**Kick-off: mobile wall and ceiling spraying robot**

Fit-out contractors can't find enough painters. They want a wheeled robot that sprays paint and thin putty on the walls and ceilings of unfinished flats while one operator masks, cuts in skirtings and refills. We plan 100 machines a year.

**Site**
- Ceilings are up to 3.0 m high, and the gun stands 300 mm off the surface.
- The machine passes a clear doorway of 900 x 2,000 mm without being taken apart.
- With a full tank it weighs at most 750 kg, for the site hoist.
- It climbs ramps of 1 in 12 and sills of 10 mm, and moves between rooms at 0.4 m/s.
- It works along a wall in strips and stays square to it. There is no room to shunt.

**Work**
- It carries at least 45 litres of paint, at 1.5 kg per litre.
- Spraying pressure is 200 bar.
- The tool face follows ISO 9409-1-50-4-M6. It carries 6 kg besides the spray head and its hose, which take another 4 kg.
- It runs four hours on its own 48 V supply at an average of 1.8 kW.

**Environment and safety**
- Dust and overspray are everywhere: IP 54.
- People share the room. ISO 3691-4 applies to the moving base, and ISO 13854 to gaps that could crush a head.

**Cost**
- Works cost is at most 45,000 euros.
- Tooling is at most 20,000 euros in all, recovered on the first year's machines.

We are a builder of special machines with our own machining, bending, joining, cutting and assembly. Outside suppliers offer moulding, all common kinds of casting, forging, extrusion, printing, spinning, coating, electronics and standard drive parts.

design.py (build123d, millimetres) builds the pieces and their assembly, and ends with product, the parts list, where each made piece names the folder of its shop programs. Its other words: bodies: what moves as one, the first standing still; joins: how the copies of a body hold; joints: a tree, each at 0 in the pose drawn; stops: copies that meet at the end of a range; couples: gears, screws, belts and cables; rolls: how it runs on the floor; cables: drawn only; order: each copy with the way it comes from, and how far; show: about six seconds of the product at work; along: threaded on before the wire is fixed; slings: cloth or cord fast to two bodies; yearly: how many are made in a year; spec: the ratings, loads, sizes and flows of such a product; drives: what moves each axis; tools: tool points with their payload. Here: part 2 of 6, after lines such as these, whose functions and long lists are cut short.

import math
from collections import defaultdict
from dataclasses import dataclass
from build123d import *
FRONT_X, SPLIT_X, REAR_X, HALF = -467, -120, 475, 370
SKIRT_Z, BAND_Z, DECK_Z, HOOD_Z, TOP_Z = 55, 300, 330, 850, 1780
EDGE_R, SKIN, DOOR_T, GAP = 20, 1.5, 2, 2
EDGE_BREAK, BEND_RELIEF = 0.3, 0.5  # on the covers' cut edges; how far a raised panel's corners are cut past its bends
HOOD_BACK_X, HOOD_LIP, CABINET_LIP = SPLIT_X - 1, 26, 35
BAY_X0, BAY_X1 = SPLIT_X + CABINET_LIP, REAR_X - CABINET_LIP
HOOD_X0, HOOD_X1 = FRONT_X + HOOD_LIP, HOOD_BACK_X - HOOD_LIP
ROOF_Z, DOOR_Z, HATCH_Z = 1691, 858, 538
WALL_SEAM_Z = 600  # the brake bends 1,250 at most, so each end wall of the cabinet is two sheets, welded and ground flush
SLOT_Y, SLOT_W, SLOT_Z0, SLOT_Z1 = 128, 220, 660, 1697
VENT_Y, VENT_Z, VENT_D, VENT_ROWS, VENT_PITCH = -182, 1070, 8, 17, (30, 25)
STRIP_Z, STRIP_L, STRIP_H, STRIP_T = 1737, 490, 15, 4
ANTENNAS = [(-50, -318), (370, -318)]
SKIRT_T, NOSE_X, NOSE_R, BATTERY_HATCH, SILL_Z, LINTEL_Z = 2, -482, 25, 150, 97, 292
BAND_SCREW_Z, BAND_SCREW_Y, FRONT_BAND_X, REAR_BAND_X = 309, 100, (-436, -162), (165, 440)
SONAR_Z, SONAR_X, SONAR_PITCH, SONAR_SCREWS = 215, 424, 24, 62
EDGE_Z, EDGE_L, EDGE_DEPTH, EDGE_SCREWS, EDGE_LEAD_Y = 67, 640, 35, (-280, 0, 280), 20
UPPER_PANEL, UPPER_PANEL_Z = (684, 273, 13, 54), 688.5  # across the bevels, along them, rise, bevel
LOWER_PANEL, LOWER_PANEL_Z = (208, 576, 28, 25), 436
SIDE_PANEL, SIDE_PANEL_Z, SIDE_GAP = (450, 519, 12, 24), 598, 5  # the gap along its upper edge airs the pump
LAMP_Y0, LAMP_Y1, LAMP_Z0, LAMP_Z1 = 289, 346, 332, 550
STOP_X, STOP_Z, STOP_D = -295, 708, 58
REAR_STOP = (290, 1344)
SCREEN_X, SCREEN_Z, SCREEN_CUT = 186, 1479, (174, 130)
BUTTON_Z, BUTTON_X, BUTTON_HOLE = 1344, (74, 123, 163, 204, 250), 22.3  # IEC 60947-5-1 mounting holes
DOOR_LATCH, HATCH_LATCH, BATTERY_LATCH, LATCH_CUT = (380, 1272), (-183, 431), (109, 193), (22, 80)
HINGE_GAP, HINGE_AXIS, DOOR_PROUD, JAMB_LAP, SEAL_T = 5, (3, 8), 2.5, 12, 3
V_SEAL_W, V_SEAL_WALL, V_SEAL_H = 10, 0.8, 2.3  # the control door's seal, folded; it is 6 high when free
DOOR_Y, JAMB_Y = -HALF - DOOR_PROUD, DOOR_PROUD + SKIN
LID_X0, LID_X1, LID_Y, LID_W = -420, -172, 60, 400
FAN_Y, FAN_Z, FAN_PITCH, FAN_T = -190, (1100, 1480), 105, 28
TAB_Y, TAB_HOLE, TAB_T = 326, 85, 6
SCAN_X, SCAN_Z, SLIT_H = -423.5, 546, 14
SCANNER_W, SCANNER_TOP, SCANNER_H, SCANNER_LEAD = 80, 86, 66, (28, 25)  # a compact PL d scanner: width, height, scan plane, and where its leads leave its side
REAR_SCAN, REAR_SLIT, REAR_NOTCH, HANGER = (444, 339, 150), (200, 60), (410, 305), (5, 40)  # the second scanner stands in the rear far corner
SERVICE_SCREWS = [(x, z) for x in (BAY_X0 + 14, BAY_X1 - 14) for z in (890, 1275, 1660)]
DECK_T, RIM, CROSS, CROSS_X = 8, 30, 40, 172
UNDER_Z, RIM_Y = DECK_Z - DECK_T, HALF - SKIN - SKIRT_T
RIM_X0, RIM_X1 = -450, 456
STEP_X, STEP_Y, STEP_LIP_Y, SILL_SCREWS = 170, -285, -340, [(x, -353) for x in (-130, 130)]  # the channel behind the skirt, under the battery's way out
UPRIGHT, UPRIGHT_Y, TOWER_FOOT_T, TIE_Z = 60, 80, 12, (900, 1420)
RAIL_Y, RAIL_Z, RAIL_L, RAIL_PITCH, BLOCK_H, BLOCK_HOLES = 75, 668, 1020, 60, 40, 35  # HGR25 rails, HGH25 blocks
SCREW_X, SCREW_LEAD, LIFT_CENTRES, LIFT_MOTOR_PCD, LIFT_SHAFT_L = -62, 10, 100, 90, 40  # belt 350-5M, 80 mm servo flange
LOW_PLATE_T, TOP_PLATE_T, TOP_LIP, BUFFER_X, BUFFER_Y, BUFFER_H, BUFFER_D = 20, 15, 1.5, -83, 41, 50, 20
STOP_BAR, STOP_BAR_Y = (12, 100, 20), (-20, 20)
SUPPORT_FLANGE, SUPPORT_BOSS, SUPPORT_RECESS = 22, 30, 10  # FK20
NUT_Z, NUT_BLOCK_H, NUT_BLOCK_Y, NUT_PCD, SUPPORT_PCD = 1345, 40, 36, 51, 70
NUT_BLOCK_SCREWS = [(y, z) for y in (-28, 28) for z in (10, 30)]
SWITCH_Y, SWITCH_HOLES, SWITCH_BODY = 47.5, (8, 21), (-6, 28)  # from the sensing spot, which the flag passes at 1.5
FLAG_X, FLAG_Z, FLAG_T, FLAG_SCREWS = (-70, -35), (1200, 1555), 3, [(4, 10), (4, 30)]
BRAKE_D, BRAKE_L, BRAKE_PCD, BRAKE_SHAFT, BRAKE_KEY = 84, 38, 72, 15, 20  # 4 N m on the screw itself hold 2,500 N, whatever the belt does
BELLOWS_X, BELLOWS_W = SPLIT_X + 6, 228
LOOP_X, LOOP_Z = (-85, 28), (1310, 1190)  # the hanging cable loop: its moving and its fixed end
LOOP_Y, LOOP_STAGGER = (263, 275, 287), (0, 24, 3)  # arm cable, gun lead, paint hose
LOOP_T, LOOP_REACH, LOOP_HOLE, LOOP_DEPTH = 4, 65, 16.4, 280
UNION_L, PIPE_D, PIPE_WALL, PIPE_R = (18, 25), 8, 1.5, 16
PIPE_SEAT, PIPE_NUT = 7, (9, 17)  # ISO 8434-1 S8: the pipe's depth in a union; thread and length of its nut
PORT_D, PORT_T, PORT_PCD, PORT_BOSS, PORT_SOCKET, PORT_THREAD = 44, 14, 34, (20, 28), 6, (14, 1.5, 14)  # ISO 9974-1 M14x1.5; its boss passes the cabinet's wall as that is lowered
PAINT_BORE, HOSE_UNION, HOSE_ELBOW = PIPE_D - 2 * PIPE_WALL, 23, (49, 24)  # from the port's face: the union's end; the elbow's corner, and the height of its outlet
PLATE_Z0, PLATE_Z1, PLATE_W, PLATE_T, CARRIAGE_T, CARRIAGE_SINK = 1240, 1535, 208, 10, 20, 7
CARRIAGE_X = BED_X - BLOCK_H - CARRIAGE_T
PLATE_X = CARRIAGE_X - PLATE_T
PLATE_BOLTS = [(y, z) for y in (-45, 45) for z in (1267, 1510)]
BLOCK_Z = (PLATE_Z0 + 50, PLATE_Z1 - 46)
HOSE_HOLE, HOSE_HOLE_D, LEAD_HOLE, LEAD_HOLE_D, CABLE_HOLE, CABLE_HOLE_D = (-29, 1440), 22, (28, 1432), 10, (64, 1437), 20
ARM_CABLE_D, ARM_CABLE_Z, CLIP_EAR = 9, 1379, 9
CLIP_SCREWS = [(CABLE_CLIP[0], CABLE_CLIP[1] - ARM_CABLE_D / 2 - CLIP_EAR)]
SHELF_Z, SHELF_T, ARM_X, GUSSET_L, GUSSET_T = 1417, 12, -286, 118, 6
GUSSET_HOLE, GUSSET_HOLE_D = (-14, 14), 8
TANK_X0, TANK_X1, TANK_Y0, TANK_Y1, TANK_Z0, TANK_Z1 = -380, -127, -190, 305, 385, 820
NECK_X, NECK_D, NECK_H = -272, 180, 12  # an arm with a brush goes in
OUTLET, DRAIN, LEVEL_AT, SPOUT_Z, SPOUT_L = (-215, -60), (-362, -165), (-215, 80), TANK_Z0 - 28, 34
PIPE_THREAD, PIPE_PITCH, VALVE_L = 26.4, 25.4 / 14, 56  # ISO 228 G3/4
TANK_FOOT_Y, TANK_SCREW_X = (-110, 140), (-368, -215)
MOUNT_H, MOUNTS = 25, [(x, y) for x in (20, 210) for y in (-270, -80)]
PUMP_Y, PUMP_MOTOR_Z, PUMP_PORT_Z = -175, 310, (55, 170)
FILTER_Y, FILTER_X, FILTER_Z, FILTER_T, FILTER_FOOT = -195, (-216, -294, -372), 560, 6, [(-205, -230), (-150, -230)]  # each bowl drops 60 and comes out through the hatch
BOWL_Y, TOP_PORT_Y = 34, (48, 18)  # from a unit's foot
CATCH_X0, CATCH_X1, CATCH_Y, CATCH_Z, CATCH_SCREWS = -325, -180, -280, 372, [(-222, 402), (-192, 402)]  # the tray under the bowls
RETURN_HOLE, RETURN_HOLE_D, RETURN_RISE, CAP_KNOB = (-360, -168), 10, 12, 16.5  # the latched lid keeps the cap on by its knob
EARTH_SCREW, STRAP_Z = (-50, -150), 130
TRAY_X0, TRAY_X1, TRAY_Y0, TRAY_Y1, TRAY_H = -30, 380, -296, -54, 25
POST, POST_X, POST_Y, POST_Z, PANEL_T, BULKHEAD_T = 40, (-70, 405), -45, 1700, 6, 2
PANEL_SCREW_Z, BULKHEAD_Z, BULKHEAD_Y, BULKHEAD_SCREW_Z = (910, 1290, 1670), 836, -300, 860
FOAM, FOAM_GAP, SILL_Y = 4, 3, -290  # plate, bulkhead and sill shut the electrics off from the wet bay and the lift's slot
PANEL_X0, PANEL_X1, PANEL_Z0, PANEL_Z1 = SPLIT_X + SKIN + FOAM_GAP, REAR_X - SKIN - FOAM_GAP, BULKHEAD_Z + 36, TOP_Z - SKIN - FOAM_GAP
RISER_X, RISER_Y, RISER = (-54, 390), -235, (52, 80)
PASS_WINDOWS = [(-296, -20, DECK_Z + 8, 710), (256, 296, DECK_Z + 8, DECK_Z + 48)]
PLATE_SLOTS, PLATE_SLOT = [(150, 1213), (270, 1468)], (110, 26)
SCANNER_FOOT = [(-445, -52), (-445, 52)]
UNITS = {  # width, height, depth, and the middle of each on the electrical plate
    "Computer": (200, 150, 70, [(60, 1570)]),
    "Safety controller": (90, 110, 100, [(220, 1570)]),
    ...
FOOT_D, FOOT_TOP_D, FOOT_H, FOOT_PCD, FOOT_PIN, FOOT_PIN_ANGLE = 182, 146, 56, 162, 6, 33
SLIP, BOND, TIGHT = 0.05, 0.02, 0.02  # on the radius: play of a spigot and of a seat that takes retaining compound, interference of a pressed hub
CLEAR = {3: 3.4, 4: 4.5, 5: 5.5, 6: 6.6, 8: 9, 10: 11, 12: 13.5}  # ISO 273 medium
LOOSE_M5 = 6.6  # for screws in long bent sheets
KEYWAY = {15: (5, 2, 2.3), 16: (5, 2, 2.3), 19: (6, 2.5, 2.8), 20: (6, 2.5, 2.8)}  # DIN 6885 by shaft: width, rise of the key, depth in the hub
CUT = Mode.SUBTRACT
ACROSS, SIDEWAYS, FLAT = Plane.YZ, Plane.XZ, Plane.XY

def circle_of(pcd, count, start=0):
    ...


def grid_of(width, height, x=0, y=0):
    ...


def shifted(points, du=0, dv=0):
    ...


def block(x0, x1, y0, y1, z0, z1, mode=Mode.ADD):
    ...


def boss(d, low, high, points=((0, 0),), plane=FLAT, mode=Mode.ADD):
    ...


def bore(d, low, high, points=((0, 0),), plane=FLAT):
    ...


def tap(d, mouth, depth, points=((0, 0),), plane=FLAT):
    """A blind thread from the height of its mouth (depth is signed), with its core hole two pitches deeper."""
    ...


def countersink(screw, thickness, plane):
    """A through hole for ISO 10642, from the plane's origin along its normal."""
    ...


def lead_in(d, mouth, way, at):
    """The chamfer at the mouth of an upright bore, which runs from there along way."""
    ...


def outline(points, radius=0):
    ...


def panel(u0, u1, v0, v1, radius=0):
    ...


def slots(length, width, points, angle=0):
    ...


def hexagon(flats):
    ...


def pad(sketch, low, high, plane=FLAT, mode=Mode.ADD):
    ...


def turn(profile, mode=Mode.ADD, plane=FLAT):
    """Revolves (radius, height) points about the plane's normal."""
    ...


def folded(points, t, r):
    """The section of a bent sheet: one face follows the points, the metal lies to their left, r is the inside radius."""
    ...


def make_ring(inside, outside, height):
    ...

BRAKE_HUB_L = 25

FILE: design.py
def make_screw_brake():
    """It hangs from z = 0, and carries an encoder that reads the screw's end."""
    with BuildPart() as part:
        turn([(13.5, 0), (BRAKE_D / 2, 0), (BRAKE_D / 2, -BRAKE_L), (0, -BRAKE_L), (0, -BRAKE_HUB_L - 2), (13.5, -BRAKE_HUB_L - 2), (13.5, -7.1), (30.5, -7.1), (30.5, -1.9), (13.5, -1.9)])
        bore(CLEAR[4], -BRAKE_L, 0, circle_of(BRAKE_PCD, 3, 60))
        bore(8, -BRAKE_L, 5 - BRAKE_L, circle_of(BRAKE_PCD, 3, 60))
    return part.part


def make_screw_brake_disc():
    r, (key, _, depth) = BRAKE_SHAFT / 2 + BOND, KEYWAY[BRAKE_SHAFT]
    with BuildPart() as part:
        turn([(r, -0.5), (13, -0.5), (13, -2), (30, -2), (30, -7), (13, -7), (13, -BRAKE_HUB_L), (r, -BRAKE_HUB_L)])
        block(0, BRAKE_SHAFT / 2 + depth, -key / 2, key / 2, -BRAKE_HUB_L, 0, CUT)
    return part.part


def make_ball_nut():
    with BuildPart() as part:
        boss(62, -12, 0)
        block(-24, 24, -31, 31, -12, 0, Mode.INTERSECT)
        boss(40, 0, 73)
        bore(25.1, -12, 73)
        bore(CLEAR[6], -12, 0, circle_of(NUT_PCD, 4, 45))
    return part.part


def make_screw_support():
    with BuildPart() as part:
        pad(panel(-34, 34, -34, 34, 8), -SUPPORT_FLANGE, 0)
        boss(57, 0, SUPPORT_BOSS)
        turn([(0, -SUPPORT_FLANGE), (15.2, -SUPPORT_FLANGE), (15.2, -8.1), (20.2, -8.1), (20.2, 20.1), (15.2, 20.1), (15.2, SUPPORT_BOSS), (0, SUPPORT_BOSS)], CUT)
        bore(CLEAR[6], -SUPPORT_FLANGE, 0, circle_of(SUPPORT_PCD, 4, 45))
        bore(11, -SUPPORT_FLANGE, SUPPORT_RECESS - SUPPORT_FLANGE, circle_of(SUPPORT_PCD, 4, 45))
    return part.part


def make_support_sleeve():
    with BuildPart() as part:
        turn([(10, -SUPPORT_FLANGE - 1), (15, -SUPPORT_FLANGE - 1), (15, -8), (20, -8), (20, 20), (15, 20), (15, SUPPORT_BOSS), (10, SUPPORT_BOSS)])
    return part.part


def make_lift_motor():
    with BuildPart() as part:
        pad(panel(-40, 40, -40, 40, 6), -8, 0)
        pad(outline([(-40, -14), (-14, -40), (14, -40), (40, -14), (40, 14), (14, 40), (-14, 40), (-40, 14)], 6), -145, -8)
        boss(70, -172, -145)
        boss(70, 0, 3)
        block(40, 52, -12, 12, -135, -110)
        bore(19.1, -20, 3)
        bore(CLEAR[6], -8, 0, circle_of(LIFT_MOTOR_PCD, 4, 45))
    return part.part


def make_buffer():
    with BuildPart() as part:
        turn([(0, -10), (3, -10), (3, 0), (BUFFER_D / 2, 0), (BUFFER_D / 2, BUFFER_D - 1), (BUFFER_D / 2 - 1, BUFFER_D), (0, BUFFER_D)])
    return part.part


def make_limit_switch():
    """Its sensing spot lies at z = 0, and looks toward -y."""
    with BuildPart() as part:
        block(-10, 0, -7, 7, *SWITCH_BODY)
        bore(8, 6.8, 7, [(-5, 0)], SIDEWAYS)
        bore(CLEAR[4], -10, 0, [(0, v) for v in SWITCH_HOLES], ACROSS)
    return part.part


def make_switch_flag():
    with BuildPart() as part:
        pad(panel(*FLAG_X, *FLAG_Z, 2), -NUT_BLOCK_Y - FLAG_T, -NUT_BLOCK_Y, SIDEWAYS)
        bore(CLEAR[5], -NUT_BLOCK_Y - FLAG_T, -NUT_BLOCK_Y, shifted(FLAG_SCREWS, SCREW_X, NUT_Z), SIDEWAYS)
    return part.part


BLOCK_SCREWS = [p for y in (-RAIL_Y, RAIL_Y) for z in BLOCK_Z for p in grid_of(BLOCK_HOLES, BLOCK_HOLES, y, z)]
STOP_BAR_Z = (PLATE_Z0 + STOP_BAR[2] / 2, PLATE_Z1 - STOP_BAR[2] / 2)
STOP_BAR_SCREWS = [(y, z) for y in STOP_BAR_Y for z in STOP_BAR_Z]
LOOP_SCREWS = [(CARRIAGE_X + CARRIAGE_T / 2, LOOP_Z[0] + z) for z in (20, 45)]
PORT_SCREWS = shifted(circle_of(PORT_PCD, 2, 90), *HOSE_HOLE)


def make_carriage():
    back, screws = CARRIAGE_X + CARRIAGE_T, BLOCK_SCREWS + STOP_BAR_SCREWS + shifted(NUT_BLOCK_SCREWS, 0, NUT_Z)
    with BuildPart() as part:
        pad(panel(-SLOT_W / 2, SLOT_W / 2, PLATE_Z0, PLATE_Z1, 3), CARRIAGE_X, back, ACROSS)
        bore(CLEAR[6], CARRIAGE_X, back, screws, ACROSS)
        bore(11, CARRIAGE_X, CARRIAGE_X + CARRIAGE_SINK, screws, ACROSS)
        bore(10, CARRIAGE_X, back, PLATE_BOLTS, ACROSS)
        bore(PORT_BOSS[0] + 0.5, CARRIAGE_X, back, [HOSE_HOLE], ACROSS)
        bore(LEAD_HOLE_D + 6, CARRIAGE_X, back, [LEAD_HOLE], ACROSS)
        bore(2 * CABLE_HOLE_D, CARRIAGE_X, back, shifted([CABLE_HOLE], 0, -8), ACROSS)
        tap(5, back, -13, CLIP_SCREWS + PORT_SCREWS, ACROSS)
        tap(5, -SLOT_W / 2, 13, LOOP_SCREWS, SIDEWAYS)
    return part.part


def make_stop_bar():
    t, length, h = STOP_BAR
    with BuildPart() as part:
        block(0, t, -length / 2, length / 2, -h / 2, h / 2)
        bore(6, 0, t, [(y, 0) for y in STOP_BAR_Y], ACROSS)
    return part.part


def make_nut_block():
    face = CARRIAGE_X + CARRIAGE_T - SCREW_X
    with BuildPart() as part:
        block(face, 25, -NUT_BLOCK_Y, NUT_BLOCK_Y, 0, NUT_BLOCK_H)
        bore(40.1, 0, NUT_BLOCK_H)
        lead_in(40.1, 0, 1, (0, 0))
        tap(6, 0, 15, circle_of(NUT_PCD, 4, 45))
        tap(6, face, 15, NUT_BLOCK_SCREWS, ACROSS)
        tap(5, -NUT_BLOCK_Y, 11, FLAG_SCREWS, SIDEWAYS)
    return part.part


def loop_holes(end):
    return [(LOOP_X[end] + dx, y - SLOT_Y) for dx, y in zip(LOOP_STAGGER, LOOP_Y)]


def make_loop_bracket():
    y, z = SLOT_W / 2, LOOP_Z[0]
    with BuildPart() as part:
        pad(folded([(y, z + 56), (y, z), (y + LOOP_REACH, z)], LOOP_T, LOOP_T), CARRIAGE_X - 2, LOOP_X[0] + LOOP_STAGGER[1] + 15, ACROSS)
        block(LOOP_X[0] + 10, 0, y, y + 14, z, z + 56, CUT)
        bore(CLEAR[5], -y - LOOP_T, -y, LOOP_SCREWS, SIDEWAYS)
        bore(LOOP_HOLE, z, z + LOOP_T, loop_holes(0))
    return part.part


def make_loop_anchor():
    with BuildPart() as part:
        pad(panel(LOOP_X[1] - 36, LOOP_X[1] + LOOP_STAGGER[1] + 15, UPRIGHT_Y + UPRIGHT / 2, SLOT_W / 2 + LOOP_REACH, 2), -LOOP_T, 0)
        bore(LOOP_HOLE, -LOOP_T, 0, loop_holes(1))
    return part.part


def make_bulkhead_union():
    """It bears on z = 0; its long end goes through the plate."""
    with BuildPart() as part:
        pad(hexagon(22), 0, 6)
        boss(16, -UNION_L[1], UNION_L[0])
        bore(PAINT_BORE, -UNION_L[1], UNION_L[0])
        bore(PIPE_D + 0.2, -UNION_L[1], PIPE_SEAT - UNION_L[1])
    return part.part


def make_pipe_nut():
    """With its cutting ring, which meets the union at z = 0."""
    thread, length = PIPE_NUT
    with BuildPart() as part:
        pad(hexagon(19), -thread, length - thread)
        bore(16, -thread, 0)
        bore(PIPE_D, 0, length - thread)
    return part.part


PIPE_X, PIPE_Y = loop_holes(0)[2]
PIPE_PATH = [(PIPE_X, PIPE_Y, LOOP_Z[0] + UNION_L[1] - PIPE_SEAT), (PIPE_X, PIPE_Y, HOSE_HOLE[1]), (PIPE_X, HOSE_HOLE[0] + PORT_D / 2 - PORT_SOCKET, HOSE_HOLE[1])]


def make_paint_pipe():
    """It takes the paint across the carriage's back, clear of the ball screw."""
    with BuildPart() as part:
        with BuildLine():
            FilletPolyline(*PIPE_PATH, radius=PIPE_R)
        with BuildSketch(Plane(PIPE_PATH[0])):
            Circle(PIPE_D / 2)
            Circle(PIPE_D / 2 - PIPE_WALL, mode=CUT)
        sweep()
    return part.part


def make_hose_port():
    """Its flange bears on the carriage's back at z = 0, and its boss reaches into the face plate; the pipe is welded into the socket at +y."""
    (d, length), (thread, pitch, depth), r, z = PORT_BOSS, PORT_THREAD, PORT_D / 2, -PORT_T / 2
    with BuildPart() as part:
        turn([(0, -PORT_T), (r, -PORT_T), (r, 0), (d / 2, 0), (d / 2, length - 0.3), (d / 2 - 0.3, length), (0, length)])
        bore(thread, length - depth, length)
        bore(thread - pitch, length - depth - 2 * pitch, length)
        for hole, deep, mouth in ((PAINT_BORE, length - z + PAINT_BORE / 2, Plane((0, 0, length), z_dir=(0, 0, -1))), (PIPE_D + 0.1, PORT_SOCKET, Plane((0, r, z), z_dir=(0, -1, 0)))):
            turn([(0, 0), (hole / 2, 0), (hole / 2, deep), (0, deep + 0.3 * hole)], CUT, mouth)
        bore(PAINT_BORE, -r, 0, [(0, z)], SIDEWAYS)
        bore(CLEAR[5], -PORT_T, 0, circle_of(PORT_PCD, 2))
    return part.part


def make_hose_union():
    """It seals on the port's face at z = 0; its hexagon stands clear in front of the face plate."""
    with BuildPart() as part:
        boss(PORT_THREAD[0], -12, 0)
        boss(19, 0, 3)
        pad(hexagon(19), 3, 11)
        boss(16, 11, HOSE_UNION)
        bore(PAINT_BORE, -12, HOSE_UNION)
    return part.part


def make_hose_elbow():
    """The gun hose's swivel end, in the union's coordinates; the hose leaves along +x."""
    (thread, length), (corner, rise) = PIPE_NUT, HOSE_ELBOW
    with BuildPart() as part:
        pad(hexagon(19), HOSE_UNION - thread, HOSE_UNION - thread + length)
        boss(12, HOSE_UNION, corner)
        block(-8, 8, -8, 8, corner - 8, corner + 8)
        boss(14, 0, rise, [(0, corner)], ACROSS)
        bore(16, HOSE_UNION - thread, HOSE_UNION)
        bore(PAINT_BORE, HOSE_UNION, corner + 3)
        bore(PAINT_BORE - 0.2, 0, rise, [(0, corner)], ACROSS)
    return part.part


def make_saddle_clip(d):
    """It holds a cable that runs along y against the wall x = 0."""
    with BuildPart() as part:
        pad(slots(2 * d + 2, d + 2, [(0, 0)]), -6, 6, SIDEWAYS)
        block(0, 1, -6, 6, -d / 2 - CLIP_EAR - 6, -d / 2)
        pad(slots(2 * d, d, [(0, 0)]), -6, 6, SIDEWAYS, CUT)
        block(-d - 1, 0, -6, 6, -d, d, CUT)
        bore(5.3, 0, 1, [(0, -d / 2 - CLIP_EAR)], ACROSS)
    return part.part


def make_bellows(height, pleats, depth):
    """A pleated apron that stands on z = 0."""
    rise = (height - 2) / (2 * pleats)
    front = [((depth - 1) * (k % 2 == 0), 1 + k * rise) for k in range(2 * pleats + 1)]
    with BuildPart() as part:
        pad(outline(front + [(x + 1, z) for x, z in reversed(front)]), -BELLOWS_W / 2, BELLOWS_W / 2, SIDEWAYS)
        block(0, depth, -BELLOWS_W / 2, BELLOWS_W / 2, 0, 1)
        block(0, depth, -BELLOWS_W / 2, BELLOWS_W / 2, height - 1, height)
    return part.part


def make_face_plate():
    with BuildPart() as part:
        pad(panel(-PLATE_W / 2, PLATE_W / 2, PLATE_Z0, PLATE_Z1, 2), PLATE_X, CARRIAGE_X, ACROSS)
        for y, z in PLATE_BOLTS:
            countersink(10, PLATE_T, Plane((PLATE_X, y, z), z_dir=(1, 0, 0)))
        bore(CABLE_HOLE_D, PLATE_X, CARRIAGE_X, [CABLE_HOLE], ACROSS)
        bore(HOSE_HOLE_D, PLATE_X, CARRIAGE_X, [HOSE_HOLE], ACROSS)
        bore(LEAD_HOLE_D, PLATE_X, CARRIAGE_X, [LEAD_HOLE], ACROSS)
    return part.part


FOOT_BOLTS, FOOT_PINS = circle_of(FOOT_PCD, 4, 45), circle_of(FOOT_PCD, 2, FOOT_PIN_ANGLE)


def make_shelf():
    with BuildPart() as part:
        block(0, PLATE_X - ARM_X, -PLATE_W / 2, PLATE_W / 2, -SHELF_T, 0)
        boss(PLATE_W, -SHELF_T, 0)
        bore(8, -SHELF_T, 0, FOOT_BOLTS)
        bore(FOOT_PIN, -SHELF_T, 0, FOOT_PINS)
    return part.part


def make_gusset():
    h = PLATE_Z1 - SHELF_Z
    with BuildPart() as part:
        pad(outline([(0, 8), (0, h), (-28, h), (-GUSSET_L, 4), (-GUSSET_L, 0), (-8, 0)]), -GUSSET_T / 2, GUSSET_T / 2, SIDEWAYS)
        bore(GUSSET_HOLE_D, -GUSSET_T / 2, GUSSET_T / 2, [GUSSET_HOLE], SIDEWAYS)
    return part.part


# Tank, pump and electrics


def tank_section():
    return [(TANK_Y0, TANK_Z1 - SKIN), (TANK_Y0, TANK_Z0), (TANK_Y1, TANK_Z0), (TANK_Y1, TANK_Z1 - SKIN)]


def make_tank_body():
    with BuildPart() as part:
        pad(folded(tank_section(), SKIN, 3), TANK_X0 + SKIN, TANK_X1 - SKIN, ACROSS)
        bore(22, TANK_Z0, TANK_Z0 + SKIN, [OUTLET, DRAIN])
    return part.part


def make_trough_end(section):
    with BuildPart() as part:
        pad(outline(section), 0, SKIN, ACROSS)
        fillet(part.edges().filter_by(Axis.X).group_by(Axis.Z)[0], 3 + SKIN)
    return part.part


def make_tank_top():
    with BuildPart() as part:
        block(TANK_X0, TANK_X1, TANK_Y0, TANK_Y1, TANK_Z1 - SKIN, TANK_Z1)
        bore(NECK_D - 4, TANK_Z1 - SKIN, TANK_Z1, [(NECK_X, LID_Y)])
        bore(RETURN_HOLE_D, TANK_Z1 - SKIN, TANK_Z1, [RETURN_HOLE])
    return part.part


def make_tank_neck():
    return make_ring(NECK_D - 4, NECK_D, NECK_H)


def make_tank_cap():
    r = NECK_D / 2
    with BuildPart() as part:
        turn([(1, CAP_KNOB), (20, CAP_KNOB), (16, 3), (r + 3.5, 3), (r + 3.5, -10), (r + 0.5, -10), (r + 0.5, 0), (1, 0)])
    return part.part


def make_tank_foot():
    with BuildPart() as part:
        pad(folded([(-25, TANK_Z0), (-25, DECK_Z), (25, DECK_Z), (25, TANK_Z0)], 3, 3), TANK_X0 + 2, TANK_X1 - 12, ACROSS)
        bore(8.7, DECK_Z, DECK_Z + 3, [(x, 0) for x in TANK_SCREW_X])
    return part.part


def make_tank_outlet():
    """A weld-on elbow under the tank's floor; its spout points along +x."""
    spout = [(0, SPOUT_Z - TANK_Z0)]
    with BuildPart() as part:
        boss(34, -46, 0)
        boss(32, 0, SPOUT_L, spout, ACROSS)
        bore(22, -38, 0)
        bore(19, 0, SPOUT_L, spout, ACROSS)
        bore(PIPE_THREAD, SPOUT_L - 14, SPOUT_L, spout, ACROSS)
    return part.part


def make_ball_valve():
    """Drawn open; its thread points to -z, its hose tail to +z and its handle to +y."""
    with BuildPart() as part:
        boss(PIPE_THREAD, -12, 0)
        pad(hexagon(30), 0, 36)
        boss(22, 36, VALVE_L)
        boss(12, -24, 0, [(0, 20)], SIDEWAYS)
        block(-3, 3, 22, 32, 4, 36)
        bore(19, -12, VALVE_L)
    return part.part


def make_return_elbow():
    with BuildPart() as part:
        boss(18, 0, RETURN_RISE + 8)
        boss(14, 0, 24, [(0, RETURN_RISE)], SIDEWAYS)
        bore(RETURN_HOLE_D, 0, RETURN_RISE + 5)
        bore(8, 0, 24, [(0, RETURN_RISE)], SIDEWAYS)
    return part.part


def make_rubber_mount():
    with BuildPart() as part:
        boss(36, 0, MOUNT_H)
        boss(8, -DECK_T, 0)
        bore(8, MOUNT_H - 12, MOUNT_H)
    return part.part


PUMP_Z = DECK_Z + MOUNT_H + SKIN


def tray_section():
    z = PUMP_Z - SKIN
    return [(TRAY_Y0, z + TRAY_H), (TRAY_Y0, z), (TRAY_Y1, z), (TRAY_Y1, z + TRAY_H)]


def make_drip_tray():
    with BuildPart() as part:
        pad(folded(tray_section(), SKIN, 3), TRAY_X0 + SKIN, TRAY_X1 - SKIN, ACROSS)
        bore(CLEAR[8], PUMP_Z - SKIN, PUMP_Z, MOUNTS)
    return part.part


def make_pump():
    """An airless piston pump: motor, crank gear and upright fluid section."""
    y = PUMP_Y
    with BuildPart() as part:
        pad(panel(0, 230, y - 110, y + 110, 10), 0, 8)
        block(90, 190, y - 45, y + 45, 8, 230)
        pad(panel(y - 85, y + 85, 200, 400, 40), 45, 180, ACROSS)
        boss(150, 180, 365, [(y, PUMP_MOTOR_Z)], ACROSS)
        for x in range(200, 340, 20):
            boss(162, x, x + 6, [(y, PUMP_MOTOR_Z)], ACROSS)
        pad(panel(y - 50, y + 50, 230, 380, 25), -10, 45, ACROSS)
        boss(62, 70, 230, [(25, y)])
        boss(44, 40, 70, [(25, y)])
        boss(26, -15, 25, [(y, PUMP_PORT_Z[0])], ACROSS)
        boss(18, -15, 25, [(y, PUMP_PORT_Z[1])], ACROSS)
        bore(CLEAR[8], 0, 8, MOUNTS)
    return part.part


def make_filter_bracket():
    end = FILTER_X[2] - 38
    with BuildPart() as part:
        pad(folded([(FILTER_Y - 55, DECK_Z), (FILTER_Y, DECK_Z), (FILTER_Y, FILTER_Z + 25)], FILTER_T, FILTER_T), end, -132, ACROSS)
        block(end, -232, FILTER_Y - 55, FILTER_Y, DECK_Z, FILTER_Z - 70, CUT)
        bore(CLEAR[6], DECK_Z, DECK_Z + FILTER_T, FILTER_FOOT)
        bore(6, -FILTER_Y, FILTER_T - FILTER_Y, [(x + u, FILTER_Z) for x in FILTER_X for u in (-28, 28)], SIDEWAYS)
        bore(5, -FILTER_Y, FILTER_T - FILTER_Y, CATCH_SCREWS, SIDEWAYS)
    return part.part


def catch_section():
    return [(CATCH_Y, CATCH_Z + 20), (CATCH_Y, CATCH_Z), (FILTER_Y - FILTER_T, CATCH_Z), (FILTER_Y - FILTER_T, CATCH_Z + 42)]


def make_filter_tray():
    with BuildPart() as part:
        pad(folded(catch_section(), SKIN, 3), CATCH_X0 + SKIN, CATCH_X1 - SKIN, ACROSS)
        bore(CLEAR[5], FILTER_T - FILTER_Y, FILTER_T + SKIN - FILTER_Y, CATCH_SCREWS, SIDEWAYS)
    return part.part


def fluid_head(bowl, drop, ports):
    """A ported head on a foot at y = 0, a bowl or coil under it."""
    block(-36, 36, -4, 0, -14, 14)
    block(-20, 20, -60, 0, -18, 18)
    boss(bowl, -drop, -18, [(0, -BOWL_Y)])
    boss(18, 18, 34, [(0, -y) for y in ports])
    bore(CLEAR[6], 0, 4, [(-28, 0), (28, 0)], SIDEWAYS)


def make_strainer():
    with BuildPart() as part:
        fluid_head(50, 110, [BOWL_Y])
        bore(PIPE_THREAD, 6, 20, [(-BOWL_Y, 0)], ACROSS)
    return part.part


def make_pressure_filter():
    with BuildPart() as part:
        fluid_head(44, 125, TOP_PORT_Y)
    return part.part


def make_dump_valve():
    """The paint passes from one top port to the other; the front port is the return, and the knob under the coil opens it by hand."""
    with BuildPart() as part:
        fluid_head(40, 70, TOP_PORT_Y)
        boss(18, 60, 70, plane=SIDEWAYS)
        boss(10, -78, -70, [(0, -BOWL_Y)])
        boss(30, -90, -78, [(0, -BOWL_Y)])
    return part.part


def make_earth_strap():
    """It hangs on its stud at the origin, and trails on the floor."""
    with BuildPart() as part:
        pad(folded([(0, 15), (0, -STRAP_Z), (60, -STRAP_Z)], 3, 30), -12.5, 12.5, SIDEWAYS)
        bore(5.3, 0, 3, plane=ACROSS)
    return part.part


def entry_outline(size, middle=(0, 0), more=0):
    (w, h), (u, v) = size, middle
    return panel(u - w / 2 - more, u + w / 2 + more, v - h / 2 - more, v + h / 2 + more, 8 + more)


def make_bulkhead():
    with BuildPart() as part:
        pad(folded([(BULKHEAD_Y + BULKHEAD_T, BULKHEAD_Z - 18), (BULKHEAD_Y + BULKHEAD_T, BULKHEAD_Z), (POST_Y, BULKHEAD_Z), (POST_Y, PANEL_Z0)], BULKHEAD_T, 2), PANEL_X0, PANEL_X1, ACROSS)
        bore(LOOSE_M5, -POST_Y, BULKHEAD_T - POST_Y, [(x, BULKHEAD_SCREW_Z) for x in POST_X], SIDEWAYS)
        for x in RISER_X:
            pad(entry_outline(RISER, (x, RISER_Y)), BULKHEAD_Z, BULKHEAD_Z + BULKHEAD_T, mode=CUT)
    return part.part


def make_cable_entry(size, wall):
    """A push-in frame with slit foam that closes round the cables."""
    with BuildPart() as part:
        pad(entry_outline(size, more=3), 0, 2)
        pad(entry_outline(size), -wall, 0)
        pad(entry_outline(size, more=1), -wall - 2, -wall)
    return part.part


def make_sill():
    z = BULKHEAD_Z + BULKHEAD_T + FOAM_GAP
    with BuildPart() as part:
        block(SPLIT_X + SKIN, REAR_X - SKIN, SKIN - HALF, SILL_Y, z, z + SKIN)
        fillet(part.edges().filter_by(Axis.Z).group_by(Axis.Y)[0], EDGE_R - SKIN)
    return part.part


def plate_outline(low, more=0):
    with BuildSketch() as sketch:
        add(panel(PANEL_X0 - more, PANEL_X1 + more, low, PANEL_Z1 + more))
        fillet(sketch.vertices().group_by(Axis.Y)[-1], EDGE_R - SKIN - FOAM_GAP + more)
    return sketch.sketch


def make_edge_seal():  # drawn free: the cabinet squeezes it from 4 to 3
    low, top, near = BULKHEAD_Z - 2, BULKHEAD_Z + BULKHEAD_T, SILL_Y - PANEL_T
    with BuildPart() as part:
        pad(plate_outline(low, FOAM), -POST_Y, PANEL_T - POST_Y, SIDEWAYS)
        pad(plate_outline(low), -POST_Y, PANEL_T - POST_Y, SIDEWAYS, CUT)
        for x in (PANEL_X0 - FOAM, PANEL_X1):
            block(x, x + FOAM, near, POST_Y, low, low + PANEL_T)
        block(PANEL_X0 - FOAM, PANEL_X1 + FOAM, near, SILL_Y, top, top + FOAM)
    return part.part


def unit_screws(name):
    _, height, _, middles = UNITS[name]
    return [(x, z + way * (height / 2 + 7)) for x, z in middles for way in (-1, 1)]


def make_electrical_plate():
    with BuildPart() as part:
        pad(plate_outline(PANEL_Z0), -POST_Y, PANEL_T - POST_Y, SIDEWAYS)
        bore(LOOSE_M5, -POST_Y, PANEL_T - POST_Y, [(x, z) for x in POST_X for z in PANEL_SCREW_Z], SIDEWAYS)
        bore(4, -POST_Y, PANEL_T - POST_Y, [p for name in UNITS for p in unit_screws(name)], SIDEWAYS)
        for middle in PLATE_SLOTS:
            pad(entry_outline(PLATE_SLOT, middle), -POST_Y, PANEL_T - POST_Y, SIDEWAYS, CUT)
    return part.part


def make_unit(name):
    """A cased unit with two ears, cooling ribs and a row of plugs; its back is at y = 0."""
    w, h, depth, _ = UNITS[name]
    with BuildPart() as part:
        pad(panel(-w / 2, w / 2, -h / 2, h / 2, 3), 0, depth - 8, SIDEWAYS)
        pad(panel(-12, 12, -h / 2 - 14, h / 2 + 14, 3), 0, 2, SIDEWAYS)
        for k in range(w // 18):
            block(8 - w / 2 + 18 * k, 14 - w / 2 + 18 * k, -depth, 8 - depth, 0, h / 2 - 8)
        block(6 - w / 2, w / 2 - 6, -depth, 8 - depth, 8 - h / 2, 24 - h / 2)
        bore(CLEAR[4], 0, 2, [(0, -h / 2 - 7), (0, h / 2 + 7)], SIDEWAYS)
    return part.part

SCANNER_Z, SCANNER_SCREWS, STAND_T = SCAN_Z - SCANNER_H, [(-6, 0), (24, 0)], 3


def make_scanner_stand():
    w, x = SCANNER_W / 2, SCAN_X + SCANNER_W / 2
    with BuildPart() as part:
        pad(folded([(FRONT_X + 8, DECK_Z), (x, DECK_Z), (x, SCANNER_Z), (SCAN_X - 20, SCANNER_Z)], STAND_T, STAND_T), -65, 65, SIDEWAYS)
        for side in (-1, 1):
            block(FRONT_X, x, side * w, side * 65, SCANNER_Z - 20, SCANNER_Z, CUT)
        bore(CLEAR[6], DECK_Z, DECK_Z + STAND_T, SCANNER_FOOT)
        bore(CLEAR[5], SCANNER_Z - STAND_T, SCANNER_Z, shifted(SCANNER_SCREWS, SCAN_X))
    return part.part


def make_scanner_hanger():
    """A flat bar from the deck down behind the rear scanner and under it, in that scanner's coordinates."""
    t, w = HANGER
    x = SCANNER_W / 2 + 2 * t
    with BuildPart() as part:
        pad(folded([(-16, -t), (x, -t), (x, UNDER_Z - REAR_SCAN[2] + SCANNER_H)], t, t), -w / 2, w / 2, SIDEWAYS)
        bore(CLEAR[5], -t, 0, SCANNER_SCREWS)
    return part.part


def make_scanner():
    """It looks toward -x."""
    w = SCANNER_W / 2
    with BuildPart() as part:
        block(-w, w, -w, w, 0, 50)
        for end, radius in ((0, 30), (-1, 6)):
            fillet(part.edges().filter_by(Axis.Z).group_by(Axis.X)[end], radius)
        turn([(0, 50), (w - 4, 50), (w - 10, SCANNER_TOP), (0, SCANNER_TOP)])
        bore(5, 0, 10, SCANNER_SCREWS)
    return part.part


# Skirts and bands


def sonar_holes(u, plane, low, high):
    bore(20.5, low, high, [(u, SONAR_Z + k * SONAR_PITCH / 2) for k in (-1, 1)], plane)
    bore(CLEAR[3], low, high, [(u, SONAR_Z + k * SONAR_SCREWS / 2) for k in (-1, 1)], plane)


def make_front_skirt():
    y, end = HALF - SKIN, -BATTERY_HATCH - 3
    with BuildPart() as part:
        pad(folded([(end, y), (NOSE_X, y), (NOSE_X, -y), (end, -y)], SKIRT_T, NOSE_R - SKIRT_T), SKIRT_Z, UNDER_Z - 0.5)
        block(NOSE_X, FRONT_X + EDGE_R, -HALF, HALF, BAND_Z - SKIRT_T, UNDER_Z, CUT)
        bore(LOOSE_M5, -HALF, HALF, [(x, BAND_SCREW_Z) for x in FRONT_BAND_X], SIDEWAYS)
        bore(CLEAR[5], NOSE_X, NOSE_X + SKIRT_T, [(v, EDGE_Z) for v in EDGE_SCREWS], ACROSS)
        bore(8, NOSE_X, NOSE_X + SKIRT_T, [(EDGE_LEAD_Y, EDGE_Z)], ACROSS)
        sonar_holes(0, ACROSS, NOSE_X, NOSE_X + SKIRT_T)
        sonar_holes(-SONAR_X, SIDEWAYS, -HALF, HALF)
    return part.part


def make_ledge():
    y = HALF - SKIN
    with BuildPart() as part:
        pad(panel(NOSE_X, 0, -y, y, NOSE_R), BAND_Z - SKIRT_T, BAND_Z)
        block(RIM_X0 - 1, 0, -y, y, BAND_Z - SKIRT_T, BAND_Z, CUT)
        block(FRONT_X + 1, 0, RIM - RIM_Y - 1, RIM_Y - RIM + 1, BAND_Z - SKIRT_T, BAND_Z, CUT)
    return part.part


def make_rear_skirt():
    y, x, end = HALF - SKIN, REAR_X - SKIN, -BATTERY_HATCH - 2
    with BuildPart() as part:
        pad(folded([(end, -y), (x, -y), (x, y), (end, y)], SKIRT_T, EDGE_R - SKIN - SKIRT_T), SKIRT_Z, UNDER_Z - 0.5)
        block(end, BATTERY_HATCH + GAP, -HALF, 0, SILL_Z, LINTEL_Z, CUT)
        block(end, BATTERY_HATCH + 2 * GAP, -HALF, 0, SKIRT_Z, SKIRT_Z + 3 * SKIRT_T, CUT)  # the strip under the hatch turns in under the battery sill
        pad(folded([(-y, SILL_Z), (-y, SKIRT_Z), (STEP_LIP_Y - GAP, SKIRT_Z)], SKIRT_T, SKIRT_T), end, BATTERY_HATCH + GAP, ACROSS)
        bore(LOOSE_M5, SKIRT_Z, SKIRT_Z + SKIRT_T, SILL_SCREWS)
        bore(LOOSE_M5, -HALF, HALF, [(u, BAND_SCREW_Z) for u in REAR_BAND_X], SIDEWAYS)
        bore(LOOSE_M5, x - SKIRT_T, x, [(v, BAND_SCREW_Z) for v in (-BAND_SCREW_Y, BAND_SCREW_Y)], ACROSS)
        bore(CLEAR[5], x - SKIRT_T, x, [(v, EDGE_Z) for v in EDGE_SCREWS], ACROSS)
        bore(8, x - SKIRT_T, x, [(-EDGE_LEAD_Y, EDGE_Z)], ACROSS)
        block(REAR_SLIT[0], x, REAR_SLIT[1], y, REAR_SCAN[2] - SLIT_H / 2, REAR_SCAN[2] + SLIT_H / 2, CUT)
        block(REAR_NOTCH[0], x, REAR_NOTCH[1], y, REAR_SCAN[2] - SCANNER_H - 3, REAR_SCAN[2] - SCANNER_H + SCANNER_TOP + 3, CUT)
        sonar_holes(0, ACROSS, x - SKIRT_T, x)
        sonar_holes(SONAR_X, SIDEWAYS, -HALF, HALF)
    return part.part


def make_band(front):
    x, end, way = (FRONT_X, -BATTERY_HATCH - 0.5, 1) if front else (REAR_X, 0.5 - BATTERY_HATCH, -1)
    with BuildPart() as part:
        pad(folded([(end, way * HALF), (x, way * HALF), (x, -way * HALF), (end, -way * HALF)], SKIN, EDGE_R - SKIN), BAND_Z + 0.5, DECK_Z - 0.5)
        bore(LOOSE_M5, -HALF, HALF, [(u, BAND_SCREW_Z) for u in (FRONT_BAND_X if front else REAR_BAND_X)], SIDEWAYS)
        bore(LOOSE_M5, x - 2, x + 2, [(v, BAND_SCREW_Z) for v in (-BAND_SCREW_Y, BAND_SCREW_Y)], ACROSS)
    return part.part


def make_contact_edge():
    with BuildPart() as part:
        pad(outline([(0, -11), (0, 11), (7 - EDGE_DEPTH, 11), (-EDGE_DEPTH, 5), (-EDGE_DEPTH, -5), (7 - EDGE_DEPTH, -11)], 2), -EDGE_L / 2, EDGE_L / 2, SIDEWAYS)
        bore(5, -9, 0, [(y, 0) for y in EDGE_SCREWS], ACROSS)
    return part.part


def make_sonar():
    """A twin ultrasonic sensor that looks along +z through a wall at z = 0."""
    with BuildPart() as part:
        pad(panel(-14, 14, -37, 37, 4), -9, 0)
        boss(20, 0, SKIRT_T + 2, circle_of(SONAR_PITCH, 2, 90))
        bore(14, SKIRT_T, SKIRT_T + 2, circle_of(SONAR_PITCH, 2, 90))
        bore(3, -8, 0, circle_of(SONAR_SCREWS, 2, 90))
    return part.part


# Shells

WALL_SEAMS = [FLAT.offset(z) for z in (WALL_SEAM_Z, HOOD_Z - EDGE_R, TOP_Z - EDGE_R)] + [SIDEWAYS.offset(side * (HALF - EDGE_R)) for side in (-1, 1)]
BAY_SEAMS = [ACROSS.offset(x) for x in (HOOD_X0, HOOD_X1, BAY_X0, BAY_X1)]


def end_wall(x, way, lip, top):
    """An end wall at x with round edges at its sides and top, which reach lip along way."""
    r = EDGE_R - SKIN
    pad(folded([(x + way * lip, way * HALF), (x, way * HALF), (x, -way * HALF), (x + way * lip, -way * HALF)], SKIN, r), DECK_Z, top - EDGE_R)
    pad(folded([(x + way * lip, top), (x, top), (x, DECK_Z)][::way], SKIN, r), EDGE_R - HALF, HALF - EDGE_R, SIDEWAYS)


def make_ball_corner(lip):
    """A pressed weld-in corner about its centre, with a leg along -x."""
    with BuildPart() as part:
        Sphere(EDGE_R)
        Sphere(EDGE_R - SKIN, mode=CUT)
        block(0, EDGE_R, 0, EDGE_R, 0, EDGE_R, Mode.INTERSECT)
        extrude(part.faces().filter_by(Plane.YZ)[0], lip - EDGE_R, dir=(-1, 0, 0))
    return part.part


def panel_studs(sizes):
    across, along, _, bevel = sizes
    return grid_of(across - 2 * bevel - 30, along - 30)


def side_studs():
    return [((BAY_X0 + BAY_X1) / 2 + v, SIDE_PANEL_Z + u) for u, v in panel_studs(SIDE_PANEL)]


def make_panel_spacer(sizes):
    return make_ring(7, 10, sizes[2] - SKIN)


def make_raised_panel(sizes):
    """A shallow tray that stands on z = 0: bevels toward both ends of x, square ends at y."""
    across, along, rise, bevel = sizes
    slope = math.atan2(rise, bevel)
    a, b, foot = across / 2, along / 2, SKIN * math.cos(slope)
    flat, ends = a - bevel - 2 * SKIN * math.tan(slope / 2) - BEND_RELIEF, b - 2 * SKIN - BEND_RELIEF
    toe = a - foot / math.tan(slope)
    with BuildPart() as part:
        pad(folded([(toe, foot), (a - bevel, rise), (bevel - a, rise), (-toe, foot)], SKIN, SKIN), -ends, ends, SIDEWAYS)
        pad(folded([(b, 0), (b, rise), (-b, rise), (-b, 0)], SKIN, SKIN), -flat, flat, ACROSS)
        ear = a - bevel * (1 - (2 * SKIN + 1) / rise)
        for y in (-b, b - SKIN):
            pad(outline([(-toe, 0), (toe, 0), (toe, foot), (ear, rise - 2 * SKIN - 1), (-ear, rise - 2 * SKIN - 1), (-toe, foot)]), y, y + SKIN, SIDEWAYS)
    return part.part


def make_hood_front():
    x0, x1 = FRONT_X, FRONT_X + SKIN
    with BuildPart() as part:
        end_wall(FRONT_X, 1, HOOD_LIP, HOOD_Z)
        bore(CLEAR[5], x0, x1, shifted(panel_studs(UPPER_PANEL), 0, UPPER_PANEL_Z) + [(v, LOWER_PANEL_Z + u) for u, v in panel_studs(LOWER_PANEL)], ACROSS)
        pad(panel(1 - LAMP_Y0, LAMP_Y0 - 1, SCAN_Z - SLIT_H / 2, SCAN_Z + SLIT_H / 2, 3), x0, x1, ACROSS, CUT)  # the scanner's slit
        pad(slots(LAMP_Z1 - LAMP_Z0 - 50, 12, [(k * (LAMP_Y0 + 12), (LAMP_Z0 + LAMP_Z1) / 2 + 12) for k in (-1, 1)], 90), x0, x1, ACROSS, CUT)
    return part.part


def make_hood_back():
    with BuildPart() as part:
        end_wall(HOOD_BACK_X, -1, HOOD_LIP, HOOD_Z)
        for window in PASS_WINDOWS:
            pad(panel(*window, 10), HOOD_BACK_X - SKIN, HOOD_BACK_X, ACROSS, CUT)
    return part.part


def make_hood():
    with BuildPart() as part:
        pad(folded([(HALF, DECK_Z), (HALF, HOOD_Z), (-HALF, HOOD_Z), (-HALF, HATCH_Z)], SKIN, EDGE_R - SKIN), HOOD_X0, HOOD_X1, ACROSS)
        pad(panel(LID_X0 - GAP, LID_X1 + HINGE_GAP, LID_Y - LID_W / 2 - GAP, LID_Y + LID_W / 2 + GAP, 1.5), HOOD_Z - SKIN, HOOD_Z, mode=CUT)
        bore(STOP_D, HALF - SKIN, HALF, [(STOP_X, STOP_Z)], SIDEWAYS)
    return part.part


def make_stop_cup():
    r = STOP_D / 2
    with BuildPart() as part:
        turn([(r, 0), (r + 5, 0), (r + 5, -2), (r + 2, -2), (r + 2, -30), (BUTTON_HOLE / 2, -30), (BUTTON_HOLE / 2, -28), (r, -28)])
    return part.part


def vent_holes():
    across, up = VENT_PITCH
    return [(VENT_Y + across * (k - (5 + row % 2) / 2), VENT_Z + up * row) for row in range(VENT_ROWS) for k in range(6 + row % 2)]


def wall_sheet(upper):
    block(SPLIT_X, REAR_X, -HALF, HALF, WALL_SEAM_Z, TOP_Z if upper else DECK_Z, Mode.INTERSECT)


def make_cabinet_front(upper=True):
    x0, x1 = SPLIT_X, SPLIT_X + SKIN
    with BuildPart() as part:
        end_wall(SPLIT_X, 1, CABINET_LIP, TOP_Z)
        pad(panel(SLOT_Y - SLOT_W / 2, SLOT_Y + SLOT_W / 2, SLOT_Z0, SLOT_Z1, 2), x0, x1, ACROSS, CUT)
        bore(VENT_D, x0, x1, vent_holes(), ACROSS)
        for window in PASS_WINDOWS:
            pad(panel(*window, 10), x0, x1, ACROSS, CUT)
        wall_sheet(upper)
    return part.part


def make_vent_mat():
    with BuildPart() as part:
        pad(panel(VENT_Y - 110, VENT_Y + 110, VENT_Z - 20, VENT_Z + (VENT_ROWS - 1) * VENT_PITCH[1] + 20), 0, 10, ACROSS)
    return part.part


def make_cabinet_back(upper=True):
    x0, x1 = REAR_X - SKIN, REAR_X
    with BuildPart() as part:
        end_wall(REAR_X, -1, CABINET_LIP, TOP_Z)
        for z in FAN_Z:
            pad(slots(92, 7, [(FAN_Y, z + 11 * k) for k in range(-4, 5)]), x0, x1, ACROSS, CUT)
            bore(CLEAR[4], x0, x1, grid_of(FAN_PITCH, FAN_PITCH, FAN_Y, z), ACROSS)
        bore(STOP_D, x0, x1, [REAR_STOP], ACROSS)
        wall_sheet(upper)
    return part.part


def make_roof():
    with BuildPart() as part:
        pad(folded([(HALF, ROOF_Z), (HALF, TOP_Z), (-HALF, TOP_Z), (-HALF, ROOF_Z)], SKIN, EDGE_R - SKIN), BAY_X0, BAY_X1, ACROSS)
        pad(slots(STRIP_L - 10, 8, [((BAY_X0 + BAY_X1) / 2, STRIP_Z)]), HALF - SKIN, HALF, SIDEWAYS, CUT)
        bore(BUTTON_HOLE, TOP_Z - SKIN, TOP_Z, ANTENNAS)
    return part.part


# A side panel hangs in keyholes by the necks of its spacers, and lifts off once one screw is out of its rear edge
KEYHOLE_LIFT, SPACER_D, SPACER_NECK, SPACER_PLAY, LOCK_RISE, LOCK_LUG = 14, 13, 8, 0.5, 4.5, (24, 9, 5)
SPACER_END, SPACER_RECESS = -2 * SKIN - SPACER_PLAY, (7, 1.5)


def make_side_spacer():
    r, neck, top = SPACER_D / 2, SPACER_NECK / 2, SIDE_PANEL[2] - SKIN
    with BuildPart() as part:
        turn([(0, SPACER_END), (r, SPACER_END), (r, SPACER_END + SKIN), (neck, SPACER_END + SKIN), (neck, 0), (r, 0), (r, top), (0, top)])
        bore(CLEAR[5], SPACER_END, top)
        bore(SPACER_RECESS[0], top - SPACER_RECESS[1], top)
    return part.part


def make_side_panel():
    edge = SIDE_PANEL[1] / 2
    with BuildPart() as part:
        add(make_raised_panel(SIDE_PANEL))
        bore(CLEAR[4], -edge, SKIN - edge, [(0, LOCK_RISE)], SIDEWAYS)
    return part.part


def make_lock_lug():
    """It stands on the side frame, inside the panel's rear edge; in the panel's coordinates."""
    (length, height, t), edge = LOCK_LUG, SIDE_PANEL[1] / 2 - SKIN
    with BuildPart() as part:
        block(-length / 2, length / 2, edge - t, edge, 0, height)
        bore(4, -edge, t - edge, [(0, LOCK_RISE)], SIDEWAYS)
    return part.part


def make_side_frame(top):
    with BuildPart() as part:
        pad(panel(BAY_X0, BAY_X1, DECK_Z, top), 0, SKIN, SIDEWAYS)
        pad(panel(BAY_X0 + 36, BAY_X1 - 36, SIDE_PANEL_Z - 210, SIDE_PANEL_Z + SIDE_PANEL[0] / 2 + SIDE_GAP, 5), 0, SKIN, SIDEWAYS, CUT)
        pad(slots(KEYHOLE_LIFT + SPACER_NECK + SPACER_PLAY, SPACER_NECK + SPACER_PLAY, shifted(side_studs(), 0, KEYHOLE_LIFT / 2), 90), 0, SKIN, SIDEWAYS, CUT)
        bore(SPACER_D + 2, 0, SKIN, shifted(side_studs(), 0, KEYHOLE_LIFT), SIDEWAYS)
        if top > DOOR_Z:
            pad(panel(BAY_X0 + 36, BAY_X1 - 36, DOOR_Z + 30, top - 30, 15), 0, SKIN, SIDEWAYS, CUT)
            bore(6.4, 0, SKIN, SERVICE_SCREWS, SIDEWAYS)
    return part.part


def make_service_panel():
    with BuildPart() as part:
        pad(panel(BAY_X0 + GAP, BAY_X1 - GAP, DOOR_Z, ROOF_Z - GAP, 12), 0, SKIN, SIDEWAYS)
        bore(CLEAR[5], 0, SKIN, SERVICE_SCREWS, SIDEWAYS)
    return part.part


def make_clinch_nut(d, shank, body, height):
    with BuildPart() as part:
        turn([(d / 2, -0.9), (shank / 2, -0.9), (shank / 2, 0), (body / 2, 0), (body / 2, height), (d / 2, height)])
    return part.part


def make_foot_tab():
    with BuildPart() as part:
        pad(folded([(0, 34), (0, 0), (TAB_HOLE + 14, 0)], TAB_T, TAB_T), -18, 18, SIDEWAYS)
        bore(6, 0, TAB_T, [(TAB_HOLE, 0)])
    return part.part


# Doors: the outer face is y = 0, the hinged edge x = 0, and the inside +y

CONTROL_DOOR_X, HATCH_X, BATTERY_DOOR_X = BAY_X0 + HINGE_GAP, HOOD_X0 + HINGE_GAP, HINGE_GAP - BATTERY_HATCH - 3
DOORS = {  # width, lower and upper edge, the latch, the hinges' heights
    "Control door": (BAY_X1 - GAP - CONTROL_DOOR_X, DOOR_Z, ROOF_Z - GAP, (DOOR_LATCH[0] - CONTROL_DOOR_X, DOOR_LATCH[1]), (980, 1570)),
    "Pump hatch": (HOOD_X1 - GAP - HATCH_X, DECK_Z + GAP, HATCH_Z - GAP, (HATCH_LATCH[0] - HATCH_X, HATCH_LATCH[1]), (400, 495)),
    "Battery hatch": (BATTERY_HATCH - BATTERY_DOOR_X, SILL_Z + GAP, LINTEL_Z - GAP, (BATTERY_LATCH[0] - BATTERY_DOOR_X, BATTERY_LATCH[1]), (140, 250)),
    "Tank lid": (LID_X1 - LID_X0, -LID_W / 2, LID_W / 2, (LID_X1 - LID_X0 - 36, 0), (-130, 130)),
}


def make_door(name):
    width, low, high, (u, v), _ = DOORS[name]
    with BuildPart() as part:
        pad(panel(0, width, low, high), -DOOR_T, 0, SIDEWAYS)
        upright = part.edges().filter_by(Axis.Y).group_by(Axis.Z)
        fillet(upright[0], 22 if name == "Control door" else 3)
        fillet(part.edges().filter_by(Axis.Y).group_by(Axis.Z)[-1], 3)
        pad(panel(u - LATCH_CUT[0] / 2, u + LATCH_CUT[0] / 2, v - LATCH_CUT[1] / 2, v + LATCH_CUT[1] / 2, 2), -DOOR_T, 0, SIDEWAYS, CUT)
        if name == "Control door":
            x, (w, h) = SCREEN_X - CONTROL_DOOR_X, SCREEN_CUT
            pad(panel(x - w / 2, x + w / 2, SCREEN_Z - h / 2, SCREEN_Z + h / 2, 2), -DOOR_T, 0, SIDEWAYS, CUT)
            bore(BUTTON_HOLE, -DOOR_T, 0, [(x - CONTROL_DOOR_X, BUTTON_Z) for x in BUTTON_X], SIDEWAYS)
    return part.part


JAMB_ENDS = {"Control door": (12, 12), "Pump hatch": (1, 12), "Battery hatch": (0, 0), "Tank lid": (12, 12)}  # past the door's lower and upper edge
CHECK_U, CHECK_Z = 100, (1650, 1690)  # the control door's check rope: its studs on the door and on the jamb
JAMB_U, GUTTER_U, GUTTER_DEPTH, GUTTER_END_T = 16, -13, 14.5, 5  # the jambs begin beside the hinges; behind the control door's a gutter closes the gap


def jamb_outline(name, lap, side, below, above):
    """Along the latch edge; but for the battery's way out along the upper and lower edge too; and all round the control door."""
    width, low, high, _, _ = DOORS[name]
    start, inside = (JAMB_U + JAMB_LAP - lap, JAMB_U + JAMB_LAP) if name == "Control door" else (JAMB_U, 0)
    with BuildSketch() as sketch:
        add(panel(width - lap if name == "Battery hatch" else start, width + side, low - below, high + above))
        add(panel(inside, width - lap, low + lap, high - lap), mode=CUT)
    return sketch.sketch


def make_jamb(name):
    with BuildPart() as part:
        pad(jamb_outline(name, JAMB_LAP, 7, *JAMB_ENDS[name]), -JAMB_Y - SKIN, -JAMB_Y, SIDEWAYS)
    return part.part


def make_door_seal(name):  # drawn free: the latched door squeezes it from 3 to 2
    with BuildPart() as part:
        pad(jamb_outline(name, JAMB_LAP - 1, -1, -1, -1), -JAMB_Y, SEAL_T - JAMB_Y, SIDEWAYS)
    return part.part


def make_v_seal(name):  # drawn folded, with its lip pressing on the latched door
    """Its soft lip follows the flat door where that bows between the hinges and the latch; the V opens outward."""
    rim = SIDEWAYS.offset(-JAMB_Y) * jamb_outline(name, JAMB_LAP - 1, -1, -1, -1).face().outer_wire()
    w, t, h = V_SEAL_W, V_SEAL_WALL, V_SEAL_H
    with BuildPart() as part:
        with BuildSketch(Plane(rim.edges().sort_by(Axis.X)[0].center(), (1, 0, 0), (0, 0, -1))):
            Polygon((0, 0), (w, 0), (w, 2 * t), (0, h), (0, h - t), (w - t, t), (0, t), align=None)
        sweep(path=rim, transition=Transition.RIGHT)
    return part.part


GUTTER_Z = (DOOR_Z - GAP - GUTTER_END_T, ROOF_Z + GUTTER_END_T)


def make_hinge_gutter():
    """The hinges and the door's edge swing in it; its floor is level with the door's threshold, so it drains outward."""
    back = JAMB_Y + GUTTER_DEPTH
    with BuildPart() as part:
        pad(folded([(JAMB_U, JAMB_Y), (JAMB_U, back), (GUTTER_U, back), (GUTTER_U, JAMB_Y)], SKIN, SKIN), *GUTTER_Z)
    return part.part


def make_gutter_end():
    with BuildPart() as part:
        block(GUTTER_U + SKIN, JAMB_U - SKIN, JAMB_Y, JAMB_Y + GUTTER_DEPTH - SKIN, 0, GUTTER_END_T)
        fillet(part.edges().filter_by(Axis.Z).group_by(Axis.Y)[-1], SKIN)
    return part.part


LID_SWITCH, LID_SWITCH_STUDS = (163, 199, 165, 208, 10), [(170, 200), (192, 200)]  # on the tank lid's jamb


def make_lid_switch():
    """It reaches out from under the jamb, and senses the shut lid."""
    *outside, t = LID_SWITCH
    with BuildPart() as part:
        pad(panel(*outside, 2), -JAMB_Y - SKIN - t, -JAMB_Y - SKIN, SIDEWAYS)
        bore(7, -JAMB_Y - SKIN - t, -JAMB_Y - SKIN, LID_SWITCH_STUDS, SIDEWAYS)
    return part.part


ROPE_EYE = (24, 2.75)  # where the rope leaves


def make_crimped_eye():
    with BuildPart() as part:
        boss(11, 0, 2)
        block(0, 12, -2, 2, 0, 2)
        boss(5.4, 10, ROPE_EYE[0], [(0, ROPE_EYE[1])], ACROSS)
        bore(5.3, 0, 2)
    return part.part


def make_hinge_leaf():
    with BuildPart() as part:
        boss(9.6, 0, 22, [HINGE_AXIS])
        block(HINGE_AXIS[0], 13, DOOR_T, 7, 0, 22)
        boss(5, -18, 0, [HINGE_AXIS])
    return part.part


def make_hinge_bracket():
    with BuildPart() as part:
        boss(9.6, -22, 0, [HINGE_AXIS])
        pad(outline([(6, 9), (6, 16), (-10.5, 16), (-10.5, JAMB_Y), (-6.5, JAMB_Y), (-6.5, 12.5), (1, 12.5), (1, 9)]), -22, 0)
        block(-10.9, -6.5, JAMB_Y, 7.5, -36, 0)
        bore(5.1, -22, 0, [HINGE_AXIS])
    return part.part


def make_latch():
    """A flush swing-handle latch; z is outward, y along it, and its spindle lies at y = -26."""
    w, h = LATCH_CUT[0] / 2, LATCH_CUT[1] / 2
    with BuildPart() as part:
        pad(panel(-14, 14, -45, 45, 5), 0, 3)
        pad(panel(0.1 - w, w - 0.1, 0.1 - h, h - 0.1, 2), -14, 0)
        pad(panel(-8, 8, -12, 38, 3), 2, 3, mode=CUT)
        bore(10.1, -14, -2, [(0, -26)])
        bore(4, -14, -4, [(0, 20)])
    return part.part


def make_latch_cam(reach):
    grip = -JAMB_Y - SKIN - 0.1
    with BuildPart() as part:
        boss(10, -17, -2)
        pad(outline([(-8, -14.5), (-8, -17), (reach - 24, -17), (reach - 14, grip - 2.5), (reach, grip - 2.5), (reach, grip - 1.6), (reach - 6, grip), (reach - 15, grip), (reach - 25, -14.5)]), -7, 7, SIDEWAYS)
        for side in (-1, 1):  # ramps that draw the door onto its seal
            pad(outline([(side, grip), (side * 7, grip), (side * 7, grip - 1.6)]), reach - 18, reach, ACROSS, CUT)
    return part.part


def make_back_clamp(span, depth, width):
    """The stirrup that is sold with a latch or screen and presses on the back of the door."""
    with BuildPart() as part:
        pad(outline([(-span / 2, -DOOR_T), (-span / 2, -depth - 2), (span / 2, -depth - 2), (span / 2, -DOOR_T), (span / 2 - 2, -DOOR_T), (span / 2 - 2, -depth), (2 - span / 2, -depth), (2 - span / 2, -DOOR_T)]),
            -width / 2, width / 2, SIDEWAYS)
        bore(CLEAR[4], -depth - 2, -depth)
    return part.part


def make_screen():
    w, h = SCREEN_CUT[0] / 2, SCREEN_CUT[1] / 2
    with BuildPart() as part:
        pad(panel(-w - 7, w + 7, -h - 7, h + 7, 4), 0, 5)
        pad(panel(0.2 - w, w - 0.2, 0.2 - h, h - 0.2, 2), -34, 0)
        block(-76, 76, -42, 46, 3.5, 5, CUT)
        bore(4, -34, -24, [(0, -40), (0, 40)])
    return part.part


def make_screen_glass():
    with BuildPart() as part:
        block(-76, 76, -42, 46, 3.5, 4.7)
    return part.part
